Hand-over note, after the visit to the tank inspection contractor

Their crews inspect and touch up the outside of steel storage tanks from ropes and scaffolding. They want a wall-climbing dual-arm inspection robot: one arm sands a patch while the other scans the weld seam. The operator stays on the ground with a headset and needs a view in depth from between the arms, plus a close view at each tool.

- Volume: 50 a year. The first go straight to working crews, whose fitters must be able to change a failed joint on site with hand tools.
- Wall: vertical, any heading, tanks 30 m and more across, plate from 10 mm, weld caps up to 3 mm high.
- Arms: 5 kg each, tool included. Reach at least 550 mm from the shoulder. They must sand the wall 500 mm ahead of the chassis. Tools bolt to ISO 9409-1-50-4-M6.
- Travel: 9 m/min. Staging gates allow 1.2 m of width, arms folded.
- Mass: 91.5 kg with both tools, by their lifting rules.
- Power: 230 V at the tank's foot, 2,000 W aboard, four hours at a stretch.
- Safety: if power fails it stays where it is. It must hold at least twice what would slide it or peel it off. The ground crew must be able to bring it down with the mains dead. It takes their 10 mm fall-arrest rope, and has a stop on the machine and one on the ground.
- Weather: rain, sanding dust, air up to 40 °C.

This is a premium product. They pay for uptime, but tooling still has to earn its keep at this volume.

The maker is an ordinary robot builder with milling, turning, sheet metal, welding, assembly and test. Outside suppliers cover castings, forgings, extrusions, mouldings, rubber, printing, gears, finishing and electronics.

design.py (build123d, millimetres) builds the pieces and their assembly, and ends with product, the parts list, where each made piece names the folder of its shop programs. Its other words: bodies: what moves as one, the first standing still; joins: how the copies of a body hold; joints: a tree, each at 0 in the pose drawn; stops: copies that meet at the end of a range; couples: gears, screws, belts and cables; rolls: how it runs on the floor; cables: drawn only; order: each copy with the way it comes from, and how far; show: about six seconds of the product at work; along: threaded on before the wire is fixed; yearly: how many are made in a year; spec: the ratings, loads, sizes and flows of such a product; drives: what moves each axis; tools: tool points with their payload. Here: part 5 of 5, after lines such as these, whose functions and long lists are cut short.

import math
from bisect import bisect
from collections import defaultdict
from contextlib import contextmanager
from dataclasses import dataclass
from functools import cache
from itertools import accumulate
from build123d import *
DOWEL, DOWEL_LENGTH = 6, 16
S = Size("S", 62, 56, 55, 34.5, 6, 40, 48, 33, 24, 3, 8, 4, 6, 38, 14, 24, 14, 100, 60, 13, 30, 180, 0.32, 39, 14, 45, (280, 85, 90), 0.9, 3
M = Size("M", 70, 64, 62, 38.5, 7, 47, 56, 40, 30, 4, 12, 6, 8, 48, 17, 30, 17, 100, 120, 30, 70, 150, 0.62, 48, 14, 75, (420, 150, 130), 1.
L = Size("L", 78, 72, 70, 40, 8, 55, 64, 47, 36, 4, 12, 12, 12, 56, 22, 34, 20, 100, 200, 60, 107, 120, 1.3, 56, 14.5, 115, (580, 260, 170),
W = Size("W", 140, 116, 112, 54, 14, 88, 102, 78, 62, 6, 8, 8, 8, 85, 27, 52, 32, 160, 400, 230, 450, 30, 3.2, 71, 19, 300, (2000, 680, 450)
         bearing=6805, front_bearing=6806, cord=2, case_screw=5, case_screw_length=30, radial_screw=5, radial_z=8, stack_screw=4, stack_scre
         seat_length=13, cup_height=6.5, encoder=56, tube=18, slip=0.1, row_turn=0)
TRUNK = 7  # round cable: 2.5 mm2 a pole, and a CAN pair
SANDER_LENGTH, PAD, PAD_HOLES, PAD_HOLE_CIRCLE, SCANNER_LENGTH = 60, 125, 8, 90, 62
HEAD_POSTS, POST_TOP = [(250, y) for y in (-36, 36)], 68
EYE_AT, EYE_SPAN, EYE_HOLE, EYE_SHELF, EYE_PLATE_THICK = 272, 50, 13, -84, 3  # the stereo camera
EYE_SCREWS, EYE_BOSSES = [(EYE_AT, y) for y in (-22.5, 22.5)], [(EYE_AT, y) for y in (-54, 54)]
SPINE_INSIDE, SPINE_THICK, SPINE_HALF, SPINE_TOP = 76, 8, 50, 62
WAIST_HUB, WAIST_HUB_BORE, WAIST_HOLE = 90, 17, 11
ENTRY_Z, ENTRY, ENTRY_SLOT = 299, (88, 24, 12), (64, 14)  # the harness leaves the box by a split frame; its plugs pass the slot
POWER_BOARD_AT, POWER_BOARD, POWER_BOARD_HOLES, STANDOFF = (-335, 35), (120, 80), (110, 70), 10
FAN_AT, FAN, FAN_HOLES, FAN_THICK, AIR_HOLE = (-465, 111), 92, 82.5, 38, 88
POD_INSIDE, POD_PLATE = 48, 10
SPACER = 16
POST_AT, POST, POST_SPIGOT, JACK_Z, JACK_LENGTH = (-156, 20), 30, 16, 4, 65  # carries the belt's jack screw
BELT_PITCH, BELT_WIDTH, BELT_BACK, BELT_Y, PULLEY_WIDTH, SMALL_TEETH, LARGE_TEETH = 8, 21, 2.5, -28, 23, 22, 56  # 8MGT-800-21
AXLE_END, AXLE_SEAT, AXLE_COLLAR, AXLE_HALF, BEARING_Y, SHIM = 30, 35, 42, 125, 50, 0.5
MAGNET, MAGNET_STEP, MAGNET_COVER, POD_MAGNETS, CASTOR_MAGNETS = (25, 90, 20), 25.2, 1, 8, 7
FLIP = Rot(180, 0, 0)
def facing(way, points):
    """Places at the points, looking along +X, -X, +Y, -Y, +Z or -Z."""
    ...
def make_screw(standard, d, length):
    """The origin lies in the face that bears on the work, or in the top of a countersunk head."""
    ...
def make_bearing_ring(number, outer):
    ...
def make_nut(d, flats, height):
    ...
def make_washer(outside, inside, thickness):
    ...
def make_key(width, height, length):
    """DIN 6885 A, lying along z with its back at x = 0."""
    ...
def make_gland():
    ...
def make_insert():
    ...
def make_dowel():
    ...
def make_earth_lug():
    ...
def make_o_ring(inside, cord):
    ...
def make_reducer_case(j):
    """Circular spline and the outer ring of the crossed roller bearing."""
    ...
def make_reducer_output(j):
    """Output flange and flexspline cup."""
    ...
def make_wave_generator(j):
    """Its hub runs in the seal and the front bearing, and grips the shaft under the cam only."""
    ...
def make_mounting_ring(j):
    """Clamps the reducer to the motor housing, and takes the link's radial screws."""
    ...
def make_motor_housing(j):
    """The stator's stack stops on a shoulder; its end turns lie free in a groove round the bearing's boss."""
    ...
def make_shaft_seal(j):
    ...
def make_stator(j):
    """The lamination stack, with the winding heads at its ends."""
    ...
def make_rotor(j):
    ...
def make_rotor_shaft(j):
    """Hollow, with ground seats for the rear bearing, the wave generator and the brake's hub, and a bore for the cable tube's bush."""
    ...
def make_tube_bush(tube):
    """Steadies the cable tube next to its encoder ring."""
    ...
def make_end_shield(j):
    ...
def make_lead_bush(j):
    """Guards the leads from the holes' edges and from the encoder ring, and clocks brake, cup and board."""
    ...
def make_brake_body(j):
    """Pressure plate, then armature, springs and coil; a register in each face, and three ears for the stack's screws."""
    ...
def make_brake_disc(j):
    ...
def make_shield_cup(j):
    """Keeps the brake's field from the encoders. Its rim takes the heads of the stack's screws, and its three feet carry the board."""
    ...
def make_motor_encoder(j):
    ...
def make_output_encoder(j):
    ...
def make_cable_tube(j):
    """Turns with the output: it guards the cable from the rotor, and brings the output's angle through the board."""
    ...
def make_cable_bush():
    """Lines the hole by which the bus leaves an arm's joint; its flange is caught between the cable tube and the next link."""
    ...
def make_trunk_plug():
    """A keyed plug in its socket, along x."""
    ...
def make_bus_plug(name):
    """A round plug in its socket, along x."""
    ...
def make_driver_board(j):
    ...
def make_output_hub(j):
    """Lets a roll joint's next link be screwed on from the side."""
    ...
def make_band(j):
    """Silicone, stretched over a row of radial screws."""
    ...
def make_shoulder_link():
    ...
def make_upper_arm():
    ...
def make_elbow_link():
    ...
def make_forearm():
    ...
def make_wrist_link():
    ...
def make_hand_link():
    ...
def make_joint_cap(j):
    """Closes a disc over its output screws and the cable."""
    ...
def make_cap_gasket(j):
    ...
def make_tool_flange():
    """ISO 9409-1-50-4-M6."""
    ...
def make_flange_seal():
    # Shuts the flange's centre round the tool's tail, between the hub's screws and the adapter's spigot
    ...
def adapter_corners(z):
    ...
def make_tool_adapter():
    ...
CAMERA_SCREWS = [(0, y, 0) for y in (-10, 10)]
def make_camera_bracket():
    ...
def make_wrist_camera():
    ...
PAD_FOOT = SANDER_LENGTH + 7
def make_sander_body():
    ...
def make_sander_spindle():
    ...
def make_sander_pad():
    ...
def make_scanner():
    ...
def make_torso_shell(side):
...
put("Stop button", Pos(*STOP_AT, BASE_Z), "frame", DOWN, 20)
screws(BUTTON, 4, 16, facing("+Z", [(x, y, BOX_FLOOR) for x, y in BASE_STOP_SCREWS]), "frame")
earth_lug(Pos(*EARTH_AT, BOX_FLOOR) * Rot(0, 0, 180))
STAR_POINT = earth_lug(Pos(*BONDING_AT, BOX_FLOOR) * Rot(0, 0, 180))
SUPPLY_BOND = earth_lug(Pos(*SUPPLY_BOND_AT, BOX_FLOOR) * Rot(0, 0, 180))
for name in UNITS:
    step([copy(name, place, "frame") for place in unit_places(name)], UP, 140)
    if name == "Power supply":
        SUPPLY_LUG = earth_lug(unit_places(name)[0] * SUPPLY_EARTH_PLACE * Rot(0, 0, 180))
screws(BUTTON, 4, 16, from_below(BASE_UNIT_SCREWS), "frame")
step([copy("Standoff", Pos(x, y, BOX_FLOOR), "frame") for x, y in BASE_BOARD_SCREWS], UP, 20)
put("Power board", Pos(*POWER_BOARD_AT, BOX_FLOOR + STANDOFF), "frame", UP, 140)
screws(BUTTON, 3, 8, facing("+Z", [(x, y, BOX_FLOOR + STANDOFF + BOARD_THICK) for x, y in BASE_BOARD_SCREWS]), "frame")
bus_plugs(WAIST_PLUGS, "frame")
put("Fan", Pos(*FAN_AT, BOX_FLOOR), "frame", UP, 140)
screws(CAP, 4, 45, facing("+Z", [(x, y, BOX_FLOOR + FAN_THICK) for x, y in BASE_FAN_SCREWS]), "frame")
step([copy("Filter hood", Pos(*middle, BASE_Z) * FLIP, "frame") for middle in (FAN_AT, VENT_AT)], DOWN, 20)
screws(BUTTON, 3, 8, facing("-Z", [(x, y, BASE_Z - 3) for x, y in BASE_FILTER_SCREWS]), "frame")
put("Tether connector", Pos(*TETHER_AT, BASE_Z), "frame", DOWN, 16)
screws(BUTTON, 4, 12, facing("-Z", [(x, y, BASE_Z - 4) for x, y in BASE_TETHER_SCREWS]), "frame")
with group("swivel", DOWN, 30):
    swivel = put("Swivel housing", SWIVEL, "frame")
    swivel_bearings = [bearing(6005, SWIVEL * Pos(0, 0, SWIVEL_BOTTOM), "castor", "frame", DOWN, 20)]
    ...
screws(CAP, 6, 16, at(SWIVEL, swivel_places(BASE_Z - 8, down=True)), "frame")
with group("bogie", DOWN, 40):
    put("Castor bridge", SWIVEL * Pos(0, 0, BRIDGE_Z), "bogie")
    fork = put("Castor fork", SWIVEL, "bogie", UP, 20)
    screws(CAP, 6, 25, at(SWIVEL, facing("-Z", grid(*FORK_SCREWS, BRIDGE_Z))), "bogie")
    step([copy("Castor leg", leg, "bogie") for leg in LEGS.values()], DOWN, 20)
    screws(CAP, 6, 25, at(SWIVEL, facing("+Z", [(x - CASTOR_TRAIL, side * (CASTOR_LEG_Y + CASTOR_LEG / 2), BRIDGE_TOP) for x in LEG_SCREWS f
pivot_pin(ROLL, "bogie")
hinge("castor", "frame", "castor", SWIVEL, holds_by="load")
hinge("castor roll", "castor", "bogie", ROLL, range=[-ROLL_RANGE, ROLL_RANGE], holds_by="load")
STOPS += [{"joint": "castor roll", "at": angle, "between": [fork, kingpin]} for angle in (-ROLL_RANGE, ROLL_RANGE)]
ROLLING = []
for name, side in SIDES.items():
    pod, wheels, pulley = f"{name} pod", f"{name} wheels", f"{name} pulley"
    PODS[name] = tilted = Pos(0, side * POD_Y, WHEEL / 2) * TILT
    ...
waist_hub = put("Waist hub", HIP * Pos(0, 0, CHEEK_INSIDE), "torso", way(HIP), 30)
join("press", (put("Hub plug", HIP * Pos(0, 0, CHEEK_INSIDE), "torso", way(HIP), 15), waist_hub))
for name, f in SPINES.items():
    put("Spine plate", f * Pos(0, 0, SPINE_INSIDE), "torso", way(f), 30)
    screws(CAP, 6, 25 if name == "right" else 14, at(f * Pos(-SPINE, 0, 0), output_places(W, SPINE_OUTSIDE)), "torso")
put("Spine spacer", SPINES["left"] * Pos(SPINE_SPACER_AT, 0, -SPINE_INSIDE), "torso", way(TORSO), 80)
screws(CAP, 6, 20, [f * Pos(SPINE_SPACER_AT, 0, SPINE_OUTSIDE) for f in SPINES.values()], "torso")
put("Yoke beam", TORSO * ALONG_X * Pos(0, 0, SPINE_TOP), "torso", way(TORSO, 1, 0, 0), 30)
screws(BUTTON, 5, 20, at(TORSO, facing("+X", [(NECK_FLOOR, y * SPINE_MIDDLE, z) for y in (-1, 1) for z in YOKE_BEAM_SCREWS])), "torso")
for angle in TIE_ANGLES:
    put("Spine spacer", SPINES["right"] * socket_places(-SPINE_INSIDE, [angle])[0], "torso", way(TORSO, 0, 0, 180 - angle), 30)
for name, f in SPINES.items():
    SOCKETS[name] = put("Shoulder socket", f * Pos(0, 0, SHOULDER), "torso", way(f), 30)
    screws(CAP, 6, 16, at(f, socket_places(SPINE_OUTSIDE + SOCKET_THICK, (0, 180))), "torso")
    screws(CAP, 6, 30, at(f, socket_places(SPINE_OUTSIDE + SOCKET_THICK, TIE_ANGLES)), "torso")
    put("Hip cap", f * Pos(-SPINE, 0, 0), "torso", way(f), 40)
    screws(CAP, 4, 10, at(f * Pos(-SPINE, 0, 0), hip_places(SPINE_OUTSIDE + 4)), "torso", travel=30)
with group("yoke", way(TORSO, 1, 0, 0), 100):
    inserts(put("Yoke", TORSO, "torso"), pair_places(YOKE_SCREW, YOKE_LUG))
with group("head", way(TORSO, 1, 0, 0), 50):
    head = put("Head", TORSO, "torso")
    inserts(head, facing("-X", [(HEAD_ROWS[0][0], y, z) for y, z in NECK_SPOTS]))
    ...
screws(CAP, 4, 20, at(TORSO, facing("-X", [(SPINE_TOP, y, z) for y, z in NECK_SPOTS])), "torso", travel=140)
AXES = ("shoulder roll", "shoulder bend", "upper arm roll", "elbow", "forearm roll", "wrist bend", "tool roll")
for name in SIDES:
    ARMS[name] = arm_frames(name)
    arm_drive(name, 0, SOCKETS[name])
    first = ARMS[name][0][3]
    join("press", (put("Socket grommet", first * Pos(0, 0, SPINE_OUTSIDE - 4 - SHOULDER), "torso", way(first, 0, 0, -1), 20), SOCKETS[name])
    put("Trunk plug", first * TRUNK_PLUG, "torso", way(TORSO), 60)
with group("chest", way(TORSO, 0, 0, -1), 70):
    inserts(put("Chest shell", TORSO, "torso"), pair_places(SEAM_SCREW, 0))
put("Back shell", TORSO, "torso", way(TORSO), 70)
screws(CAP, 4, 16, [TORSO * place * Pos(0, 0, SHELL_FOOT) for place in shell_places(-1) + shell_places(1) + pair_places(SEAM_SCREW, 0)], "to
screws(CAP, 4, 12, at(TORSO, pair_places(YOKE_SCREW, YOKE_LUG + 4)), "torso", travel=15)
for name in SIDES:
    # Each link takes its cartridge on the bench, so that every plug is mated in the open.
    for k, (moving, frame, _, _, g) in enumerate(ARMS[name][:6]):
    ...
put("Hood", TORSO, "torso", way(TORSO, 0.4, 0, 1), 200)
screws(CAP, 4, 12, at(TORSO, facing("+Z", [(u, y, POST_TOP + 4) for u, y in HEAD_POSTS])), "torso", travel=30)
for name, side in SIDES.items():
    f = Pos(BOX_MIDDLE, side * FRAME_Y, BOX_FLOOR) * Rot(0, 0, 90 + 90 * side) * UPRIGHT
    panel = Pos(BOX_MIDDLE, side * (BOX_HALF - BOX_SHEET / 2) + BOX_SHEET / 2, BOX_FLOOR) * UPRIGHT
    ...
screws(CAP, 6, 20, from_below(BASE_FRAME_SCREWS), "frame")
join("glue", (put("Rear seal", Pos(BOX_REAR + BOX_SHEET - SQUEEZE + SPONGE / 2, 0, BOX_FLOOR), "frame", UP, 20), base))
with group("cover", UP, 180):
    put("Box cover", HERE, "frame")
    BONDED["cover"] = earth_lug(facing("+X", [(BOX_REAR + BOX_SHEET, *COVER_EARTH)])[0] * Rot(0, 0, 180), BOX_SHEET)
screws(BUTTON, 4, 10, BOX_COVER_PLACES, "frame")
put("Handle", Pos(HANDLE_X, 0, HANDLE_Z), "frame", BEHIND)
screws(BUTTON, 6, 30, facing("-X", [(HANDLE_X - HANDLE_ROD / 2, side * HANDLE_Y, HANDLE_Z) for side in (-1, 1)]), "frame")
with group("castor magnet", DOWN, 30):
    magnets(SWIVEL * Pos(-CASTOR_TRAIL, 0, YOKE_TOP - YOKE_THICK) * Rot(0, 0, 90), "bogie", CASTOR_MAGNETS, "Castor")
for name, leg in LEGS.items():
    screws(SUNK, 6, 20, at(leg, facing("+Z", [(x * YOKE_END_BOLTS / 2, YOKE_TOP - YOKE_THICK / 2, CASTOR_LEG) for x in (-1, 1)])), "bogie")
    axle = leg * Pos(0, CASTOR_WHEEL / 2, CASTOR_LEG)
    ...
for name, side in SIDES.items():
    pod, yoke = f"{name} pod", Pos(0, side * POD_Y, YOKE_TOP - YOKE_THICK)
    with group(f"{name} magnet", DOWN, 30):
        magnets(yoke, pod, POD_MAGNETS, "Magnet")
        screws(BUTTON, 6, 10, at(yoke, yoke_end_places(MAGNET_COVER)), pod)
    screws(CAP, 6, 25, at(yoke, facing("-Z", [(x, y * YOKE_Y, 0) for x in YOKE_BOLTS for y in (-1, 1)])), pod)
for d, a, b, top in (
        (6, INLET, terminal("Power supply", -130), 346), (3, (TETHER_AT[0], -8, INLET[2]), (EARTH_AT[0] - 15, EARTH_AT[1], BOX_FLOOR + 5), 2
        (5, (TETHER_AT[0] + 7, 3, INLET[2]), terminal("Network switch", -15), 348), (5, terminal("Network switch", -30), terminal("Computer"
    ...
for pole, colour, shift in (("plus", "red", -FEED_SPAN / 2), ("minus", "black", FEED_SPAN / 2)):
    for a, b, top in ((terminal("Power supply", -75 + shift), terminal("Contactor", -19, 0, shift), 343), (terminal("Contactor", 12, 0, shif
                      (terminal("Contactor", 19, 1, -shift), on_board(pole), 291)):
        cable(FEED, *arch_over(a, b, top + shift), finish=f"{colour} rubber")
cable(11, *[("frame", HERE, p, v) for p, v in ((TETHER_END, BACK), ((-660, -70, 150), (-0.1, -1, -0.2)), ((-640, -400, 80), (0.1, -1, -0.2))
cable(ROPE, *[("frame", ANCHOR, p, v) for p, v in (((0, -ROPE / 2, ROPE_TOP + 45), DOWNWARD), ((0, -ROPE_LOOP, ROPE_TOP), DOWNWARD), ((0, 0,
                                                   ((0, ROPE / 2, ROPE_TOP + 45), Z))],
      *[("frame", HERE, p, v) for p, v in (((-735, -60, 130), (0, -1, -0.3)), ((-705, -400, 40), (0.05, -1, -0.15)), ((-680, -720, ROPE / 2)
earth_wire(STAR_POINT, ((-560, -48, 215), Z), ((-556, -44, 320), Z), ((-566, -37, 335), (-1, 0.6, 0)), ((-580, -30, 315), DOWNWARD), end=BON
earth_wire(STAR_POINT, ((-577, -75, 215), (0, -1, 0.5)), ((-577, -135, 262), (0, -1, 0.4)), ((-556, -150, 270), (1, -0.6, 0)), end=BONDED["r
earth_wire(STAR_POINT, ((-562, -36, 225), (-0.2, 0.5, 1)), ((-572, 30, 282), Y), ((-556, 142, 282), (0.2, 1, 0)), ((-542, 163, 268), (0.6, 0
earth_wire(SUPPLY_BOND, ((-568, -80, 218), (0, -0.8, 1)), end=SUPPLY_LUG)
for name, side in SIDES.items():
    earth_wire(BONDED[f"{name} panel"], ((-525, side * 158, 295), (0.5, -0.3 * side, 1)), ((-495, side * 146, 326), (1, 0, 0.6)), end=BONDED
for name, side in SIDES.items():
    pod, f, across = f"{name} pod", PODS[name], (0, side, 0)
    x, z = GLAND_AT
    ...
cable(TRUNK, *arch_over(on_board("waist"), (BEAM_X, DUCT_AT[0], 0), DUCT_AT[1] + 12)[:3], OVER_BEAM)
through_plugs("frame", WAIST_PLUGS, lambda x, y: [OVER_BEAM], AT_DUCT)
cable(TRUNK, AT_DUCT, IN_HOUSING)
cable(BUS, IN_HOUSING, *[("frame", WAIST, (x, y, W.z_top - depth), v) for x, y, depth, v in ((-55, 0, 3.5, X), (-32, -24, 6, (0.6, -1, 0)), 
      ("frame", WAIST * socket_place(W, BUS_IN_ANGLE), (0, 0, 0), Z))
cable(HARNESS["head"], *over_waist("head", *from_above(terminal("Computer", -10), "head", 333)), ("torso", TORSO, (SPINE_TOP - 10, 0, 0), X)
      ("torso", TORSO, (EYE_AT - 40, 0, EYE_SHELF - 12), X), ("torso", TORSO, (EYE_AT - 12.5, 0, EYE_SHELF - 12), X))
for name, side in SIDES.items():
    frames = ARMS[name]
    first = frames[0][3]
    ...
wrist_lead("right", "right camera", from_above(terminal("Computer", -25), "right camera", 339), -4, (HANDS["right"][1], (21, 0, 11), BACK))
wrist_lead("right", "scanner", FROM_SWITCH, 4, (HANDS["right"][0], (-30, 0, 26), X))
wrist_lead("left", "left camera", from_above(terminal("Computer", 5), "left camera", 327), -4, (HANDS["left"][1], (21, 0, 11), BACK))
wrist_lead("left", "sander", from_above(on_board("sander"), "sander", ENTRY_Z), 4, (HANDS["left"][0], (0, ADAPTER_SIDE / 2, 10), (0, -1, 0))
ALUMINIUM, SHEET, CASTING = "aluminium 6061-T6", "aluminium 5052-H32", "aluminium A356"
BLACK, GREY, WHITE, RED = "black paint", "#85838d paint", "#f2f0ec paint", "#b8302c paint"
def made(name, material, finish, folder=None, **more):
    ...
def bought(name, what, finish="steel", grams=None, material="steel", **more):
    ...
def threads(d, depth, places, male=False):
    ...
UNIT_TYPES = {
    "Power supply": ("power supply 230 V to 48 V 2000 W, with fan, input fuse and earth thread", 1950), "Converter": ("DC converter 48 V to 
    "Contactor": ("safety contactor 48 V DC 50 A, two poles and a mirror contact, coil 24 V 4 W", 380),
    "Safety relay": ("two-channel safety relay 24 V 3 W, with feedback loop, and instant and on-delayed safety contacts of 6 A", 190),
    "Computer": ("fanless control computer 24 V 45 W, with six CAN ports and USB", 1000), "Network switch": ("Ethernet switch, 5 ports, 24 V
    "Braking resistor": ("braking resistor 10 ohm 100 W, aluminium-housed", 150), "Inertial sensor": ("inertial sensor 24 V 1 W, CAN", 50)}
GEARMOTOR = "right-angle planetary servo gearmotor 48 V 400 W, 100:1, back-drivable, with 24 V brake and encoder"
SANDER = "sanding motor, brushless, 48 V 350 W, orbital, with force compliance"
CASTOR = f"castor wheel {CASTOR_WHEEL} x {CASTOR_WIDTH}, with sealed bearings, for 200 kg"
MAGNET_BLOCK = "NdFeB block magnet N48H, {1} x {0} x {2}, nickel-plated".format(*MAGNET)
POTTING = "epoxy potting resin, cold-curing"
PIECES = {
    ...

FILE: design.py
    **made("Waist hub", ALUMINIUM, "aluminium"), **made("Waist journal", ALUMINIUM, "aluminium"),
    **made("Base plate", ALUMINIUM, BLACK), **made("Cross beam", ALUMINIUM, BLACK), **made("Box frame", ALUMINIUM, RED), **made("Side panel", SHEET, "#4a484e paint"),
    **made("Box cover", SHEET, GREY), **made("Handle", ALUMINIUM, BLACK), **made("Handle bracket", ALUMINIUM, BLACK), **made("Power board", "FR4", "green"),
    **made("Bulkhead", SHEET, BLACK), **made("Anchor block", ALUMINIUM, BLACK), **made("Kingpin spacer", "stainless steel 303", "stainless steel"), **made("Tension post", ALUMINIUM, "aluminium"),
    **{name: piece for seal in ("Cover seal", "Panel seal", "Rear seal", "Front seal") for name, piece in made(seal, "foam", "black rubber").items()},
    **made("Knuckle", "aluminium 7075-T6", "aluminium"), **made("Pivot pin", "stainless steel 420", "stainless steel"),
    **made("Swivel housing", ALUMINIUM, BLACK), **made("Kingpin", "stainless steel 303", "stainless steel"), **made("Castor bridge", ALUMINIUM, BLACK), **made("Castor leg", ALUMINIUM, BLACK),
    **made("Castor fork", "aluminium 7075-T6", BLACK), **made("Magnet yoke", "mild steel S235", "zinc steel"), **made("Castor yoke", "mild steel S235", "zinc steel"),
    **{name: piece for sheet in ("Magnet cover", "Magnet skid", "Foot bar", "Guard strip") for name, piece in made(sheet, "stainless steel 304", "stainless steel").items()},
    **bought("Magnet potting", POTTING, "black plastic", 48, "resin"), **bought("Castor potting", POTTING, "black plastic", 99, "resin"),
    **made("Pod plate", ALUMINIUM, BLACK), **made("Belt plate", ALUMINIUM, BLACK), **made("Belt guard", SHEET, BLACK), **made("Pod nose", SHEET, BLACK),
    **made("Pod spacer", ALUMINIUM, "aluminium"), **made("Pod cover", SHEET, GREY), **made("Motor guard", SHEET, BLACK),
    **made("Pod trim", "ASA", "#b8302c plastic"), **made("Eye block", ALUMINIUM, BLACK), **made("Axle", "alloy steel 42CrMo4", "blackened steel"),
    **made("Large pulley", "aluminium 7075-T6", "aluminium"), **made("Bearing housing", ALUMINIUM, BLACK), **made("Wheel hub", "aluminium 7075-T6", BLACK),
    **made("Rim", ALUMINIUM, "#222226 paint"), **made("Tyre", "rubber NR", "black rubber"),
    **{name: piece for unit, (what, grams) in UNIT_TYPES.items() for name, piece in bought(
        unit, what, "aluminium", grams, "aluminium", threads=threads(4, 9, unit_feet(unit)) + threads(5, 9, [SUPPLY_EARTH_PLACE]) * (unit == "Power supply")).items()},
    **bought("Fan", f"fan {FAN} x {FAN_THICK}, 24 V 12 W, 45 l/s free, 200 Pa shut", "black plastic", 200, "PBT-GF30"),
    **bought("Standoff", "hexagon standoff M3 x 10, male-female", "brass", 2, "brass", threads=threads(3, 6, [HERE], True) + threads(3, STANDOFF - 2, [Pos(0, 0, STANDOFF)])),
    **bought("Tether connector", "right-angle hybrid connector, IP67, 230 V 16 A, Ethernet, two stop channels and a brake release pair, with strain relief", "blackened steel", 160, "zinc"),
    **bought("Stop button", "emergency stop button in a case with gasket, IP65, two channels, 24 V", "red plastic", 90, "PC", threads=threads(4, 10, STOP_THREADS)),
    **bought("Filter hood", f"louvred hood with filter mat and gasket for a {FAN} fan, IP54", "black plastic", 60, "ASA"),
    **bought("Duct seal", f"slit sealing insert {DUCT_SEAL[0]} x {DUCT_SEAL[1]} for one {TRUNK} cable", "black rubber", material="rubber EPDM"),
    **bought("Hub plug", f"blanking plug for a {WAIST_HUB_BORE} bore", "black rubber", material="rubber EPDM"),
    **bought("Cable entry", "split cable entry frame with gasket and slit inserts for seven cables, IP65", "black plastic", 40, "PA6-GF30", threads=threads(4, ENTRY[2], ENTRY_THREADS)),
    **bought("Waist O-ring", f"O-ring {O_RING} x {O_RING_CORD}, NBR 70", "black rubber", material="rubber NBR"),
    **bought("Socket grommet", "slit membrane grommet 32", "black rubber", material="rubber EPDM"),
    **bought("Trunk plug", "keyed plug and socket XT60 with two signal pins, 30 A, 60 A peak", "#e0b020 plastic", 9, "PA6"),
    **bought("Bus plug", "insulated single-pole plug and socket with 3.5 gold contacts, 30 A, 60 A peak; the two poles are keyed by opposite genders", "#e0b020 plastic", 1.5, "PA6"),
    **bought("CAN plug", "keyed micro plug and socket, two pins, for signals", "black plastic", 0.5, "PA6"),
    **bought("Flange seal", "slit sealing disc for a 31.5 bore", "black rubber", material="rubber EPDM"),
    **bought("Anchor eye", "swivelling anchor eye M12, forged, EN 795 A, 12 kN in any direction", "blackened steel", threads=threads(12, 24, [HERE], True)),
    **bought("Insert M8", "solid thread insert M8 in M12 x 10, self-locking", "zinc steel", threads=threads(12, POD_PLATE, [FLIP], True) + threads(8, POD_PLATE, [FLIP])),
    **bought("Jack screw", f"socket head screw M8 x {JACK_LENGTH}, threaded to the head", "zinc steel", threads=threads(8, JACK_LENGTH, [HERE], True)),
    "Nut M5": {"bought": "ISO4032 M5", "finish": "zinc steel"},
    **bought("Cable gland", "GLAND M16", "nickel"),
    **bought("Gland nut", "gland lock nut M16 x 1.5", "nickel", 3, "brass", threads=threads(16, 3, [FLIP])),
    **bought("Gearmotor", GEARMOTOR, "#1c1c1f paint", 3700, "aluminium"),
    **bought("Gearmotor shaft", GEARMOTOR, grams=250, threads=threads(6, 14, [Pos(0, 0, PULLEY_Z + PULLEY_WIDTH + 1)])),
    **bought("Wheel driver", "servo driver 48 V 15 A, CAN, with brake output, brake release input and safe torque off", "aluminium", 200, "aluminium"),
    **bought("Small pulley", f"timing pulley {SMALL_TEETH}-8MGT-21, flanged, bore {GEARBOX_SHAFT} with two keyways"),
    **bought("Belt", "timing belt 8MGT-800-21, carbon cord", "black rubber", 80, "rubber"),
    **bought("Magnet", f"{MAGNET_BLOCK}, magnetised through its height", "nickel", 338), **bought("Side magnet", f"{MAGNET_BLOCK}, magnetised through its width", "nickel", 338),
    **bought("Earth lug", "toothed ring terminal M5, 2.5 mm2, for earthing", "nickel", 2, "copper"),
    **bought("Lifting eye", "lifting eye M12, long shank", "blackened steel", threads=threads(12, 20, [HERE], True)),
    **bought("Pivot bush", "flanged aluminium bronze bush 16 x 20 x 12", "bronze", material="bronze"),
    **bought("Castor sleeve", CASTOR, grams=60), **bought("Castor wheel", CASTOR, "aluminium", 420, "aluminium"),
    **bought("Wrist camera", "depth camera 42 x 42 x 23, USB 5 V 2 W", "aluminium", 60, "aluminium", threads=threads(3, 6, facing("-Z", CAMERA_SCREWS))),
    **bought("Stereo camera", "stereo depth camera 90 x 25 x 25, USB 5 V 3 W", "aluminium", 75, "aluminium", threads=threads(3, 6, facing("+Z", [(0, y, 0) for _, y in EYE_SCREWS]))),
    **bought("Sander", SANDER, "#c4242c paint", 800, "aluminium", threads=threads(4, 10, facing("-Z", adapter_corners(0)))),
    **bought("Sander spindle", SANDER, grams=30, threads=threads(8, 13, [Pos(0, 0, PAD_FOOT)])),
    **bought("Sander pad", f"sanding pad {PAD}, hook and loop, M8 stud", "#e3d52c plastic", 130, "PA6", threads=threads(8, 11, [Pos(0, 0, PAD_FOOT)], True)),
    **bought("Scanner", "laser profile scanner 48 V 8 W, for weld seams", "#dcdcda paint", 330, "aluminium", threads=threads(4, 9, facing("-Z", adapter_corners(0)))),
    **{f"Bearing {number} {side} ring": {"bought": f"BEARING {number}"} for number in (6802, 6803, 6805, 6005) for side in ("inner", "outer")},
    **bought("Bearing 6806 inner ring", "ball bearing 6806-ZZ, 30 x 42 x 7", grams=9), **bought("Bearing 6806 outer ring", "ball bearing 6806-ZZ, 30 x 42 x 7", grams=16),
    **bought("Bearing 6007 inner ring", "sealed ball bearing 6007-2RS, 35 x 62 x 14", grams=55), **bought("Bearing 6007 outer ring", "sealed ball bearing 6007-2RS, 35 x 62 x 14", grams=100),
    **bought("Key 80", "parallel key DIN 6885 A 10 x 8 x 80"), **bought("Key 45", "parallel key DIN 6885 A 8 x 7 x 45"),
    **bought("Kingpin washer", "end washer 8.4 x 31 x 2"), **bought("Pin washer", "washer ISO 7093 8.4 x 24 x 2"),
    **bought("Pulley washer", "end washer 6.4 x 28 x 2"), **bought("Axle washer", "end washer 8.4 x 38 x 3", "blackened steel"),
    **bought("Shim ring", f"shim ring {AXLE_SEAT} x {AXLE_COLLAR} x {SHIM}"),
    "Insert M4": {"bought": "INSERT M4x8"}, "Dowel": {"bought": f"ISO2338 {DOWEL}x{DOWEL_LENGTH}"},
    **{name: {"bought": standard, "finish": "zinc steel"} for name, standard in FASTENERS.items()},  # class 10.9 in zinc flake; 12.9 in the reducers
}

if __name__ == "__main__":
    assembly = Compound(children=[
        *[place * make_base_plate() for place in PLACES["Base plate"]],  # Base plate
        *[place * make_cross_beam() for place in PLACES["Cross beam"]],  # Cross beam
        *[place * make_pivot_bush() for place in PLACES["Pivot bush"]],  # Pivot bush
        *[place * make_waist_housing() for place in PLACES["Waist housing"]],  # Waist housing
        *[place * make_waist_grommet() for place in PLACES["Waist grommet"]],  # Waist grommet
        *[place * make_o_ring(O_RING, O_RING_CORD) for place in PLACES["Waist O-ring"]],  # Waist O-ring
        *[place * make_o_ring(W.o_ring, W.cord) for place in PLACES["Seat O-ring W"]],  # Seat O-ring W
        *[place * make_o_ring(L.o_ring, L.cord) for place in PLACES["Seat O-ring L"]],  # Seat O-ring L
        *[place * make_o_ring(M.o_ring, M.cord) for place in PLACES["Seat O-ring M"]],  # Seat O-ring M
        *[place * make_o_ring(S.o_ring, S.cord) for place in PLACES["Seat O-ring S"]],  # Seat O-ring S
        *[place * make_motor_housing(W) for place in PLACES["Motor housing W"]],  # Motor housing W
        *[place * make_shaft_seal(W) for place in PLACES["Shaft seal W"]],  # Shaft seal W
        *[place * make_bearing_ring(6805, False) for place in PLACES["Bearing 6805 inner ring"]],  # Bearing 6805 inner ring
        *[place * make_bearing_ring(6805, True) for place in PLACES["Bearing 6805 outer ring"]],  # Bearing 6805 outer ring
        *[place * make_bearing_ring(6806, False) for place in PLACES["Bearing 6806 inner ring"]],  # Bearing 6806 inner ring
        *[place * make_bearing_ring(6806, True) for place in PLACES["Bearing 6806 outer ring"]],  # Bearing 6806 outer ring
        *[place * make_stator(W) for place in PLACES["Stator W"]],  # Stator W
        *[place * make_rotor_shaft(W) for place in PLACES["Rotor shaft W"]],  # Rotor shaft W
        *[place * make_rotor(W) for place in PLACES["Rotor W"]],  # Rotor W
        *[place * make_end_shield(W) for place in PLACES["End shield W"]],  # End shield W
        *[place * make_brake_body(W) for place in PLACES["Brake W"]],  # Brake W
        *[place * make_brake_disc(W) for place in PLACES["Brake disc W"]],  # Brake disc W
        *[place * make_shield_cup(W) for place in PLACES["Shield cup W"]],  # Shield cup W
        *[place * make_lead_bush(W) for place in PLACES["Lead bush W"]],  # Lead bush W
        *[place * make_motor_encoder(W) for place in PLACES["Motor encoder ring W"]],  # Motor encoder ring W
        *[place * make_reducer_case(W) for place in PLACES["Reducer case W"]],  # Reducer case W
        *[place * make_reducer_output(W) for place in PLACES["Reducer output W"]],  # Reducer output W
        *[place * make_wave_generator(W) for place in PLACES["Wave generator W"]],  # Wave generator W
        *[place * make_mounting_ring(W) for place in PLACES["Mounting ring W"]],  # Mounting ring W
        *[place * make_cable_tube(W) for place in PLACES["Cable tube W"]],  # Cable tube W
        *[place * make_output_encoder(W) for place in PLACES["Output encoder ring W"]],  # Output encoder ring W
        *[place * make_driver_board(W) for place in PLACES["Driver board W"]],  # Driver board W
        *[place * make_cheek(True) for place in PLACES["Right cheek"]],  # Right cheek
        *[place * make_cheek(False) for place in PLACES["Left cheek"]],  # Left cheek
        *[place * make_handle_bracket() for place in PLACES["Handle bracket"]],  # Handle bracket
        *[place * make_earth_lug() for place in PLACES["Earth lug"]],  # Earth lug
        *[place * make_unit("Power supply") for place in PLACES["Power supply"]],  # Power supply
        *[place * make_unit("Converter") for place in PLACES["Converter"]],  # Converter
        *[place * make_unit("Contactor") for place in PLACES["Contactor"]],  # Contactor
        *[place * make_unit("Safety relay") for place in PLACES["Safety relay"]],  # Safety relay

        *[place * make_unit("Computer") for place in PLACES["Computer"]],  # Computer
        *[place * make_unit("Network switch") for place in PLACES["Network switch"]],  # Network switch
        *[place * make_unit("Braking resistor") for place in PLACES["Braking resistor"]],  # Braking resistor
        *[place * make_unit("Inertial sensor") for place in PLACES["Inertial sensor"]],  # Inertial sensor
        *[place * make_standoff() for place in PLACES["Standoff"]],  # Standoff
        *[place * make_power_board() for place in PLACES["Power board"]],  # Power board
        *[place * make_fan() for place in PLACES["Fan"]],  # Fan
        *[place * make_tether_plug() for place in PLACES["Tether connector"]],  # Tether connector
        *[place * make_stop_button() for place in PLACES["Stop button"]],  # Stop button
        *[place * make_bulkhead() for place in PLACES["Bulkhead"]],  # Bulkhead
        *[place * make_front_seal() for place in PLACES["Front seal"]],  # Front seal
        *[place * make_rear_seal() for place in PLACES["Rear seal"]],  # Rear seal
        *[place * make_cover_seal() for place in PLACES["Cover seal"]],  # Cover seal
        *[place * make_panel_seal() for place in PLACES["Panel seal"]],  # Panel seal
        *[place * make_duct_seal() for place in PLACES["Duct seal"]],  # Duct seal
        *[place * make_hub_plug() for place in PLACES["Hub plug"]],  # Hub plug
        *[place * make_cable_entry() for place in PLACES["Cable entry"]],  # Cable entry
        *[place * make_cable_clamp() for place in PLACES["Cable clamp"]],  # Cable clamp
        *[place * make_filter_hood() for place in PLACES["Filter hood"]],  # Filter hood
        *[place * make_anchor_block() for place in PLACES["Anchor block"]],  # Anchor block
        *[place * make_anchor_eye() for place in PLACES["Anchor eye"]],  # Anchor eye
        *[place * make_nut(5, 8, 4.7) for place in PLACES["Nut M5"]],  # Nut M5
        *[place * make_swivel_housing() for place in PLACES["Swivel housing"]],  # Swivel housing
        *[place * make_bearing_ring(6005, False) for place in PLACES["Bearing 6005 inner ring"]],  # Bearing 6005 inner ring
        *[place * make_bearing_ring(6005, True) for place in PLACES["Bearing 6005 outer ring"]],  # Bearing 6005 outer ring
        *[place * make_kingpin() for place in PLACES["Kingpin"]],  # Kingpin
        *[place * make_kingpin_spacer() for place in PLACES["Kingpin spacer"]],  # Kingpin spacer
        *[place * make_washer(31, 8.4, 2) for place in PLACES["Kingpin washer"]],  # Kingpin washer
        *[place * make_castor_bridge() for place in PLACES["Castor bridge"]],  # Castor bridge
        *[place * make_castor_fork() for place in PLACES["Castor fork"]],  # Castor fork
        *[place * make_magnet_yoke(True) for place in PLACES["Magnet yoke"]],  # Magnet yoke
        *[place * make_magnet_yoke(False) for place in PLACES["Castor yoke"]],  # Castor yoke
        *[place * make_magnet() for place in PLACES["Side magnet"]],  # Side magnet
        *[place * make_magnet() for place in PLACES["Magnet"]],  # Magnet
        *[place * make_magnet_cover() for place in PLACES["Magnet cover"]],  # Magnet cover
        *[place * make_magnet_skid() for place in PLACES["Magnet skid"]],  # Magnet skid
        *[place * make_potting(POD_MAGNETS) for place in PLACES["Magnet potting"]],  # Magnet potting
        *[place * make_potting(CASTOR_MAGNETS) for place in PLACES["Castor potting"]],  # Castor potting
        *[place * make_castor_leg() for place in PLACES["Castor leg"]],  # Castor leg
        *[place * make_castor_sleeve() for place in PLACES["Castor sleeve"]],  # Castor sleeve
        *[place * make_castor_wheel() for place in PLACES["Castor wheel"]],  # Castor wheel
        *[place * make_pod_plate(True) for place in PLACES["Pod plate"]],  # Pod plate
        *[place * make_spacer(SPACER, 2 * POD_INSIDE, 6) for place in PLACES["Pod spacer"]],  # Pod spacer
        *[place * make_gearmotor_case() for place in PLACES["Gearmotor"]],  # Gearmotor
        *[place * make_gearmotor_shaft() for place in PLACES["Gearmotor shaft"]],  # Gearmotor shaft
        *[place * make_foot_bar() for place in PLACES["Foot bar"]],  # Foot bar
        *[place * make_tension_post() for place in PLACES["Tension post"]],  # Tension post
        *[place * make_washer(12, 8, POD_PLATE) for place in PLACES["Insert M8"]],  # Insert M8
        *[place * make_wheel_driver() for place in PLACES["Wheel driver"]],  # Wheel driver
        *[place * make_small_pulley() for place in PLACES["Small pulley"]],  # Small pulley
        *[place * make_washer(28, 6.4, 2) for place in PLACES["Pulley washer"]],  # Pulley washer
        *[place * make_bearing_housing() for place in PLACES["Bearing housing"]],  # Bearing housing
        *[place * make_bearing_ring(6007, False) for place in PLACES["Bearing 6007 inner ring"]],  # Bearing 6007 inner ring
        *[place * make_bearing_ring(6007, True) for place in PLACES["Bearing 6007 outer ring"]],  # Bearing 6007 outer ring
        *[place * make_axle() for place in PLACES["Axle"]],  # Axle
        *[place * make_key(*PULLEY_KEY) for place in PLACES["Key 80"]],  # Key 80
        *[place * make_large_pulley() for place in PLACES["Large pulley"]],  # Large pulley
        *[place * make_washer(AXLE_COLLAR, AXLE_SEAT + 0.2, SHIM) for place in PLACES["Shim ring"]],  # Shim ring
        *[place * make_belt() for place in PLACES["Belt"]],  # Belt
        *[place * make_pod_plate(False) for place in PLACES["Belt plate"]],  # Belt plate
        *[place * make_pod_cover() for place in PLACES["Pod cover"]],  # Pod cover
        *[place * make_belt_guard() for place in PLACES["Belt guard"]],  # Belt guard
        *[place * make_pod_nose() for place in PLACES["Pod nose"]],  # Pod nose
        *[place * make_motor_guard() for place in PLACES["Motor guard"]],  # Motor guard
        *[place * make_guard_strip() for place in PLACES["Guard strip"]],  # Guard strip
        *[place * make_gland() for place in PLACES["Cable gland"]],  # Cable gland
        *[place * make_nut(16, 19, 3) for place in PLACES["Gland nut"]],  # Gland nut
        *[place * make_pod_trim() for place in PLACES["Pod trim"]],  # Pod trim
        *[place * make_dowel() for place in PLACES["Dowel"]],  # Dowel
        *[place * make_knuckle() for place in PLACES["Knuckle"]],  # Knuckle
        *[place * make_eye_block() for place in PLACES["Eye block"]],  # Eye block
        *[place * make_lifting_eye() for place in PLACES["Lifting eye"]],  # Lifting eye
        *[place * make_key(*WHEEL_KEY) for place in PLACES["Key 45"]],  # Key 45
        *[place * make_wheel_hub() for place in PLACES["Wheel hub"]],  # Wheel hub
        *[place * make_washer(38, 8.4, 3) for place in PLACES["Axle washer"]],  # Axle washer
        *[place * make_rim() for place in PLACES["Rim"]],  # Rim
        *[place * make_tyre() for place in PLACES["Tyre"]],  # Tyre
        *[place * make_pivot_pin() for place in PLACES["Pivot pin"]],  # Pivot pin
        *[place * make_washer(24, 8.4, 2) for place in PLACES["Pin washer"]],  # Pin washer
        *[place * make_waist_hub() for place in PLACES["Waist hub"]],  # Waist hub
        *[place * make_waist_journal() for place in PLACES["Waist journal"]],  # Waist journal
        *[place * make_spine_plate() for place in PLACES["Spine plate"]],  # Spine plate
        *[place * make_spacer(SPACER, 2 * SPINE_INSIDE, 6) for place in PLACES["Spine spacer"]],  # Spine spacer
        *[place * make_yoke_beam() for place in PLACES["Yoke beam"]],  # Yoke beam
        *[place * make_shoulder_socket() for place in PLACES["Shoulder socket"]],  # Shoulder socket
        *[place * make_hip_cap() for place in PLACES["Hip cap"]],  # Hip cap
        *[place * make_yoke() for place in PLACES["Yoke"]],  # Yoke
        *[place * make_head() for place in PLACES["Head"]],  # Head
        *[place * make_insert() for place in PLACES["Insert M4"]],  # Insert M4
        *[place * make_eye_plate() for place in PLACES["Eye plate"]],  # Eye plate
        *[place * make_stereo_camera() for place in PLACES["Stereo camera"]],  # Stereo camera
        *[place * make_spacer(10, POST_TOP - EYE_SHELF - EYE_PLATE_THICK, 4) for place in PLACES["Hood pillar"]],  # Hood pillar
        *[place * make_hood() for place in PLACES["Hood"]],  # Hood
        *[place * make_torso_shell(1) for place in PLACES["Back shell"]],  # Back shell
        *[place * make_torso_shell(-1) for place in PLACES["Chest shell"]],  # Chest shell
        *[place * make_motor_housing(L) for place in PLACES["Motor housing L"]],  # Motor housing L
        *[place * make_shaft_seal(L) for place in PLACES["Shaft seal L"]],  # Shaft seal L
        *[place * make_bearing_ring(6802, False) for place in PLACES["Bearing 6802 inner ring"]],  # Bearing 6802 inner ring
        *[place * make_bearing_ring(6802, True) for place in PLACES["Bearing 6802 outer ring"]],  # Bearing 6802 outer ring
        *[place * make_bearing_ring(6803, False) for place in PLACES["Bearing 6803 inner ring"]],  # Bearing 6803 inner ring
        *[place * make_bearing_ring(6803, True) for place in PLACES["Bearing 6803 outer ring"]],  # Bearing 6803 outer ring
        *[place * make_stator(L) for place in PLACES["Stator L"]],  # Stator L
        *[place * make_rotor_shaft(L) for place in PLACES["Rotor shaft L"]],  # Rotor shaft L
        *[place * make_rotor(L) for place in PLACES["Rotor L"]],  # Rotor L
        *[place * make_end_shield(L) for place in PLACES["End shield L"]],  # End shield L
        *[place * make_brake_body(L) for place in PLACES["Brake L"]],  # Brake L
        *[place * make_brake_disc(L) for place in PLACES["Brake disc L"]],  # Brake disc L
        *[place * make_shield_cup(L) for place in PLACES["Shield cup L"]],  # Shield cup L
        *[place * make_lead_bush(L) for place in PLACES["Lead bush L"]],  # Lead bush L
        *[place * make_motor_encoder(L) for place in PLACES["Motor encoder ring L"]],  # Motor encoder ring L
        *[place * make_reducer_case(L) for place in PLACES["Reducer case L"]],  # Reducer case L
        *[place * make_reducer_output(L) for place in PLACES["Reducer output L"]],  # Reducer output L
        *[place * make_wave_generator(L) for place in PLACES["Wave generator L"]],  # Wave generator L
        *[place * make_mounting_ring(L) for place in PLACES["Mounting ring L"]],  # Mounting ring L
        *[place * make_cable_tube(L) for place in PLACES["Cable tube L"]],  # Cable tube L
        *[place * make_output_encoder(L) for place in PLACES["Output encoder ring L"]],  # Output encoder ring L
        *[place * make_driver_board(L) for place in PLACES["Driver board L"]],  # Driver board L
        *[place * make_band(L) for place in PLACES["Shoulder band"]],  # Shoulder band
        *[place * make_cable_bush() for place in PLACES["Cable bush"]],  # Cable bush
        *[place * make_output_hub(L) for place in PLACES["Output hub L"]],  # Output hub L
        *[place * make_shoulder_link() for place in PLACES["Shoulder link"]],  # Shoulder link
        *[place * make_band(L) for place in PLACES["Band L"]],  # Band L
        *[place * make_upper_arm() for place in PLACES["Upper arm"]],  # Upper arm
        *[place * make_joint_cap(L) for place in PLACES["Joint cap L"]],  # Joint cap L
        *[place * make_motor_housing(M) for place in PLACES["Motor housing M"]],  # Motor housing M
        *[place * make_shaft_seal(M) for place in PLACES["Shaft seal M"]],  # Shaft seal M
        *[place * make_stator(M) for place in PLACES["Stator M"]],  # Stator M
        *[place * make_rotor_shaft(M) for place in PLACES["Rotor shaft M"]],  # Rotor shaft M
        *[place * make_rotor(M) for place in PLACES["Rotor M"]],  # Rotor M
        *[place * make_end_shield(M) for place in PLACES["End shield M"]],  # End shield M
        *[place * make_brake_body(M) for place in PLACES["Brake M"]],  # Brake M
        *[place * make_brake_disc(M) for place in PLACES["Brake disc M"]],  # Brake disc M
        *[place * make_shield_cup(M) for place in PLACES["Shield cup M"]],  # Shield cup M
        *[place * make_lead_bush(M) for place in PLACES["Lead bush M"]],  # Lead bush M
        *[place * make_motor_encoder(M) for place in PLACES["Motor encoder ring M"]],  # Motor encoder ring M
        *[place * make_reducer_case(M) for place in PLACES["Reducer case M"]],  # Reducer case M
        *[place * make_reducer_output(M) for place in PLACES["Reducer output M"]],  # Reducer output M
        *[place * make_wave_generator(M) for place in PLACES["Wave generator M"]],  # Wave generator M
        *[place * make_mounting_ring(M) for place in PLACES["Mounting ring M"]],  # Mounting ring M
        *[place * make_cable_tube(M) for place in PLACES["Cable tube M"]],  # Cable tube M
        *[place * make_output_encoder(M) for place in PLACES["Output encoder ring M"]],  # Output encoder ring M
        *[place * make_driver_board(M) for place in PLACES["Driver board M"]],  # Driver board M
        *[place * make_band(M) for place in PLACES["Band M"]],  # Band M
        *[place * make_output_hub(M) for place in PLACES["Output hub M"]],  # Output hub M
        *[place * make_elbow_link() for place in PLACES["Elbow link"]],  # Elbow link
        *[place * make_forearm() for place in PLACES["Forearm"]],  # Forearm
        *[place * make_joint_cap(M) for place in PLACES["Joint cap M"]],  # Joint cap M
        *[place * make_motor_housing(S) for place in PLACES["Motor housing S"]],  # Motor housing S
        *[place * make_shaft_seal(S) for place in PLACES["Shaft seal S"]],  # Shaft seal S
        *[place * make_stator(S) for place in PLACES["Stator S"]],  # Stator S
        *[place * make_rotor_shaft(S) for place in PLACES["Rotor shaft S"]],  # Rotor shaft S
        *[place * make_rotor(S) for place in PLACES["Rotor S"]],  # Rotor S
        *[place * make_end_shield(S) for place in PLACES["End shield S"]],  # End shield S
        *[place * make_brake_body(S) for place in PLACES["Brake S"]],  # Brake S
        *[place * make_brake_disc(S) for place in PLACES["Brake disc S"]],  # Brake disc S
        *[place * make_shield_cup(S) for place in PLACES["Shield cup S"]],  # Shield cup S
        *[place * make_lead_bush(S) for place in PLACES["Lead bush S"]],  # Lead bush S
        *[place * make_motor_encoder(S) for place in PLACES["Motor encoder ring S"]],  # Motor encoder ring S
        *[place * make_reducer_case(S) for place in PLACES["Reducer case S"]],  # Reducer case S
        *[place * make_reducer_output(S) for place in PLACES["Reducer output S"]],  # Reducer output S
        *[place * make_wave_generator(S) for place in PLACES["Wave generator S"]],  # Wave generator S
        *[place * make_mounting_ring(S) for place in PLACES["Mounting ring S"]],  # Mounting ring S
        *[place * make_cable_tube(S) for place in PLACES["Cable tube S"]],  # Cable tube S
        *[place * make_output_encoder(S) for place in PLACES["Output encoder ring S"]],  # Output encoder ring S
        *[place * make_driver_board(S) for place in PLACES["Driver board S"]],  # Driver board S
        *[place * make_band(S) for place in PLACES["Band S"]],  # Band S
        *[place * make_output_hub(S) for place in PLACES["Output hub S"]],  # Output hub S
        *[place * make_wrist_link() for place in PLACES["Wrist link"]],  # Wrist link
        *[place * make_hand_link() for place in PLACES["Hand link"]],  # Hand link
        *[place * make_joint_cap(S) for place in PLACES["Joint cap S"]],  # Joint cap S
        *[place * make_cap_gasket(L) for place in PLACES["Cap gasket L"]],  # Cap gasket L
        *[place * make_cap_gasket(M) for place in PLACES["Cap gasket M"]],  # Cap gasket M
        *[place * make_cap_gasket(S) for place in PLACES["Cap gasket S"]],  # Cap gasket S
        *[place * make_tube_bush(S.tube) for place in PLACES["Tube bush 10"]],  # Tube bush 10
        *[place * make_tube_bush(W.tube) for place in PLACES["Tube bush 18"]],  # Tube bush 18
        *[place * make_socket_grommet() for place in PLACES["Socket grommet"]],  # Socket grommet
        *[place * make_trunk_plug() for place in PLACES["Trunk plug"]],  # Trunk plug
        *[place * make_bus_plug("Bus plug") for place in PLACES["Bus plug"]],  # Bus plug
        *[place * make_bus_plug("CAN plug") for place in PLACES["CAN plug"]],  # CAN plug
        *[place * make_tool_flange() for place in PLACES["Tool flange"]],  # Tool flange
        *[place * make_flange_seal() for place in PLACES["Flange seal"]],  # Flange seal
        *[place * make_camera_bracket() for place in PLACES["Camera bracket"]],  # Camera bracket
        *[place * make_wrist_camera() for place in PLACES["Wrist camera"]],  # Wrist camera
        *[place * make_tool_adapter() for place in PLACES["Tool adapter"]],  # Tool adapter
        *[place * make_scanner() for place in PLACES["Scanner"]],  # Scanner
        *[place * make_sander_body() for place in PLACES["Sander"]],  # Sander
        *[place * make_sander_spindle() for place in PLACES["Sander spindle"]],  # Sander spindle
        *[place * make_sander_pad() for place in PLACES["Sander pad"]],  # Sander pad
        *[place * make_box_frame() for place in PLACES["Box frame"]],  # Box frame
        *[place * make_side_panel() for place in PLACES["Side panel"]],  # Side panel
        *[place * make_box_cover() for place in PLACES["Box cover"]],  # Box cover
        *[place * make_handle() for place in PLACES["Handle"]],  # Handle
        *[place * make_screw(BUTTON, 3, 8) for place in PLACES["Button screw M3x8"]],  # Button screw M3x8
        *[place * make_screw(BUTTON, 4, 8) for place in PLACES["Button screw M4x8"]],  # Button screw M4x8
        *[place * make_screw(BUTTON, 4, 10) for place in PLACES["Button screw M4x10"]],  # Button screw M4x10
        *[place * make_screw(BUTTON, 4, 12) for place in PLACES["Button screw M4x12"]],  # Button screw M4x12
        *[place * make_screw(BUTTON, 4, 16) for place in PLACES["Button screw M4x16"]],  # Button screw M4x16
        *[place * make_screw(BUTTON, 5, 8) for place in PLACES["Button screw M5x8"]],  # Button screw M5x8
        *[place * make_screw(BUTTON, 5, 10) for place in PLACES["Button screw M5x10"]],  # Button screw M5x10
        *[place * make_screw(BUTTON, 5, 16) for place in PLACES["Button screw M5x16"]],  # Button screw M5x16
        *[place * make_screw(BUTTON, 5, 20) for place in PLACES["Button screw M5x20"]],  # Button screw M5x20
        *[place * make_screw(BUTTON, 6, 10) for place in PLACES["Button screw M6x10"]],  # Button screw M6x10
        *[place * make_screw(BUTTON, 6, 12) for place in PLACES["Button screw M6x12"]],  # Button screw M6x12
        *[place * make_screw(BUTTON, 6, 20) for place in PLACES["Button screw M6x20"]],  # Button screw M6x20
        *[place * make_screw(BUTTON, 6, 30) for place in PLACES["Button screw M6x30"]],  # Button screw M6x30
        *[place * make_screw(BUTTON, 8, 16) for place in PLACES["Button screw M8x16"]],  # Button screw M8x16
        *[place * make_screw(BUTTON, 8, 20) for place in PLACES["Button screw M8x20"]],  # Button screw M8x20
        *[place * make_screw(BUTTON, 8, 25) for place in PLACES["Button screw M8x25"]],  # Button screw M8x25
        *[place * make_screw(BUTTON, 10, 40) for place in PLACES["Button screw M10x40"]],  # Button screw M10x40
        *[place * make_screw(CAP, 2.5, 6) for place in PLACES["Cap screw M2.5x6"]],  # Cap screw M2.5x6
        *[place * make_screw(CAP, 2.5, 22) for place in PLACES["Cap screw M2.5x22"]],  # Cap screw M2.5x22
        *[place * make_screw(CAP, 3, 10) for place in PLACES["Cap screw M3x10"]],  # Cap screw M3x10
        *[place * make_screw(CAP, 3, 25) for place in PLACES["Cap screw M3x25"]],  # Cap screw M3x25
        *[place * make_screw(CAP, 4, 10) for place in PLACES["Cap screw M4x10"]],  # Cap screw M4x10
        *[place * make_screw(CAP, 4, 12) for place in PLACES["Cap screw M4x12"]],  # Cap screw M4x12
        *[place * make_screw(CAP, 4, 16) for place in PLACES["Cap screw M4x16"]],  # Cap screw M4x16
        *[place * make_screw(CAP, 4, 20) for place in PLACES["Cap screw M4x20"]],  # Cap screw M4x20
        *[place * make_screw(CAP, 4, 35) for place in PLACES["Cap screw M4x35"]],  # Cap screw M4x35
        *[place * make_screw(CAP, 4, 45) for place in PLACES["Cap screw M4x45"]],  # Cap screw M4x45
        *[place * make_screw(CAP, 5, 30) for place in PLACES["Cap screw M5x30"]],  # Cap screw M5x30
        *[place * make_screw(CAP, 6, 14) for place in PLACES["Cap screw M6x14"]],  # Cap screw M6x14
        *[place * make_screw(CAP, 6, 16) for place in PLACES["Cap screw M6x16"]],  # Cap screw M6x16
        *[place * make_screw(CAP, 6, 20) for place in PLACES["Cap screw M6x20"]],  # Cap screw M6x20
        *[place * make_screw(CAP, 6, 25) for place in PLACES["Cap screw M6x25"]],  # Cap screw M6x25
        *[place * make_screw(CAP, 6, 30) for place in PLACES["Cap screw M6x30"]],  # Cap screw M6x30
        *[place * make_screw(CAP, 8, 25) for place in PLACES["Cap screw M8x25"]],  # Cap screw M8x25
        *[place * make_screw(CAP, 8, 45) for place in PLACES["Cap screw M8x45"]],  # Cap screw M8x45
        *[place * make_screw(CAP, 8, JACK_LENGTH) for place in PLACES["Jack screw"]],  # Jack screw
        *[place * make_screw(CAP, 8, 65) for place in PLACES["Cap screw M8x65"]],  # Cap screw M8x65
        *[place * make_screw(SUNK, 2.5, 8) for place in PLACES["Countersunk screw M2.5x8"]],  # Countersunk screw M2.5x8
        *[place * make_screw(SUNK, 3, 20) for place in PLACES["Countersunk screw M3x20"]],  # Countersunk screw M3x20
        *[place * make_screw(SUNK, 5, 20) for place in PLACES["Countersunk screw M5x20"]],  # Countersunk screw M5x20
        *[place * make_screw(SUNK, 6, 20) for place in PLACES["Countersunk screw M6x20"]],  # Countersunk screw M6x20
        *[place * make_screw(SUNK, 6, 25) for place in PLACES["Countersunk screw M6x25"]],  # Countersunk screw M6x25
    ])


def arms(right, left):
    return {f"{name} {axis}": angle for name, angles in (("right", right), ("left", left)) for axis, angle in zip(AXES, angles)}

SHOW = [
    {"move": {"roll": 250, "waist": 45, **arms((-30, -11, 20, 41, -13, 5, -60), (26, 27, -21, 24, -17, 44, 45))}, "seconds": 1.4},
    {"move": {"roll": 400, "waist": -3, **arms((-11, 3, -16, 59, -53, -35, 0), (20, 21, 10, 5, 35, 31, 0))}, "seconds": 1.3},
    {"move": {"waist": -7, "sander": 720, **arms((-16.7, 7.8, -18, 45.4, -58.5, -28.3, 0), (23.7, 20.5, 11.6, 5.5, 42.1, 36.4, 0))}, "seconds": 0.5},
    {"move": {"sander": 2160, **arms((-17.2, 16.8, -17.4, 41.9, -58.2, -28.8, 10), (23.7, 10.5, 11.6, 8.9, 42.1, 35.3, 10))}, "seconds": 0.5, "steady": True},
    {"move": {"sander": 3600, **arms((-17.8, 26.6, -16.7, 35.3, -57.7, -29.5, 20), (23.9, 0.1, 11.3, 15, 41.8, 34.4, 20))}, "seconds": 0.5, "steady": True},
    {"move": {"roll": 520, "sander": 6480, **arms((-17.2, 16.8, -17.4, 41.9, -58.2, -28.8, 10), (23.7, 10.5, 11.6, 8.9, 42.1, 35.3, 10))}, "seconds": 1, "steady": True},
    {"move": {"waist": 0, "sander": 7200, **arms([0] * 7, [0] * 7)}, "seconds": 1.2}]

product = {
    "name": "Wall-climbing dual-arm inspection robot",
    "yearly": 50,
    "pieces": PIECES,
    "bodies": dict(BODIES),
    "joins": JOINS,
    "joints": JOINTS,
    "stops": STOPS,
    "couples": COUPLES,
    "drives": DRIVES,
    "tools": TOOLS,
    "rolls": {"along": AHEAD, "wheels": ROLLING},
    "cables": CABLES,
    "order": ORDER[0],
    "show": SHOW,
    "spec": {"grams": 91500, "volts": 230, "watts": 2000},
}
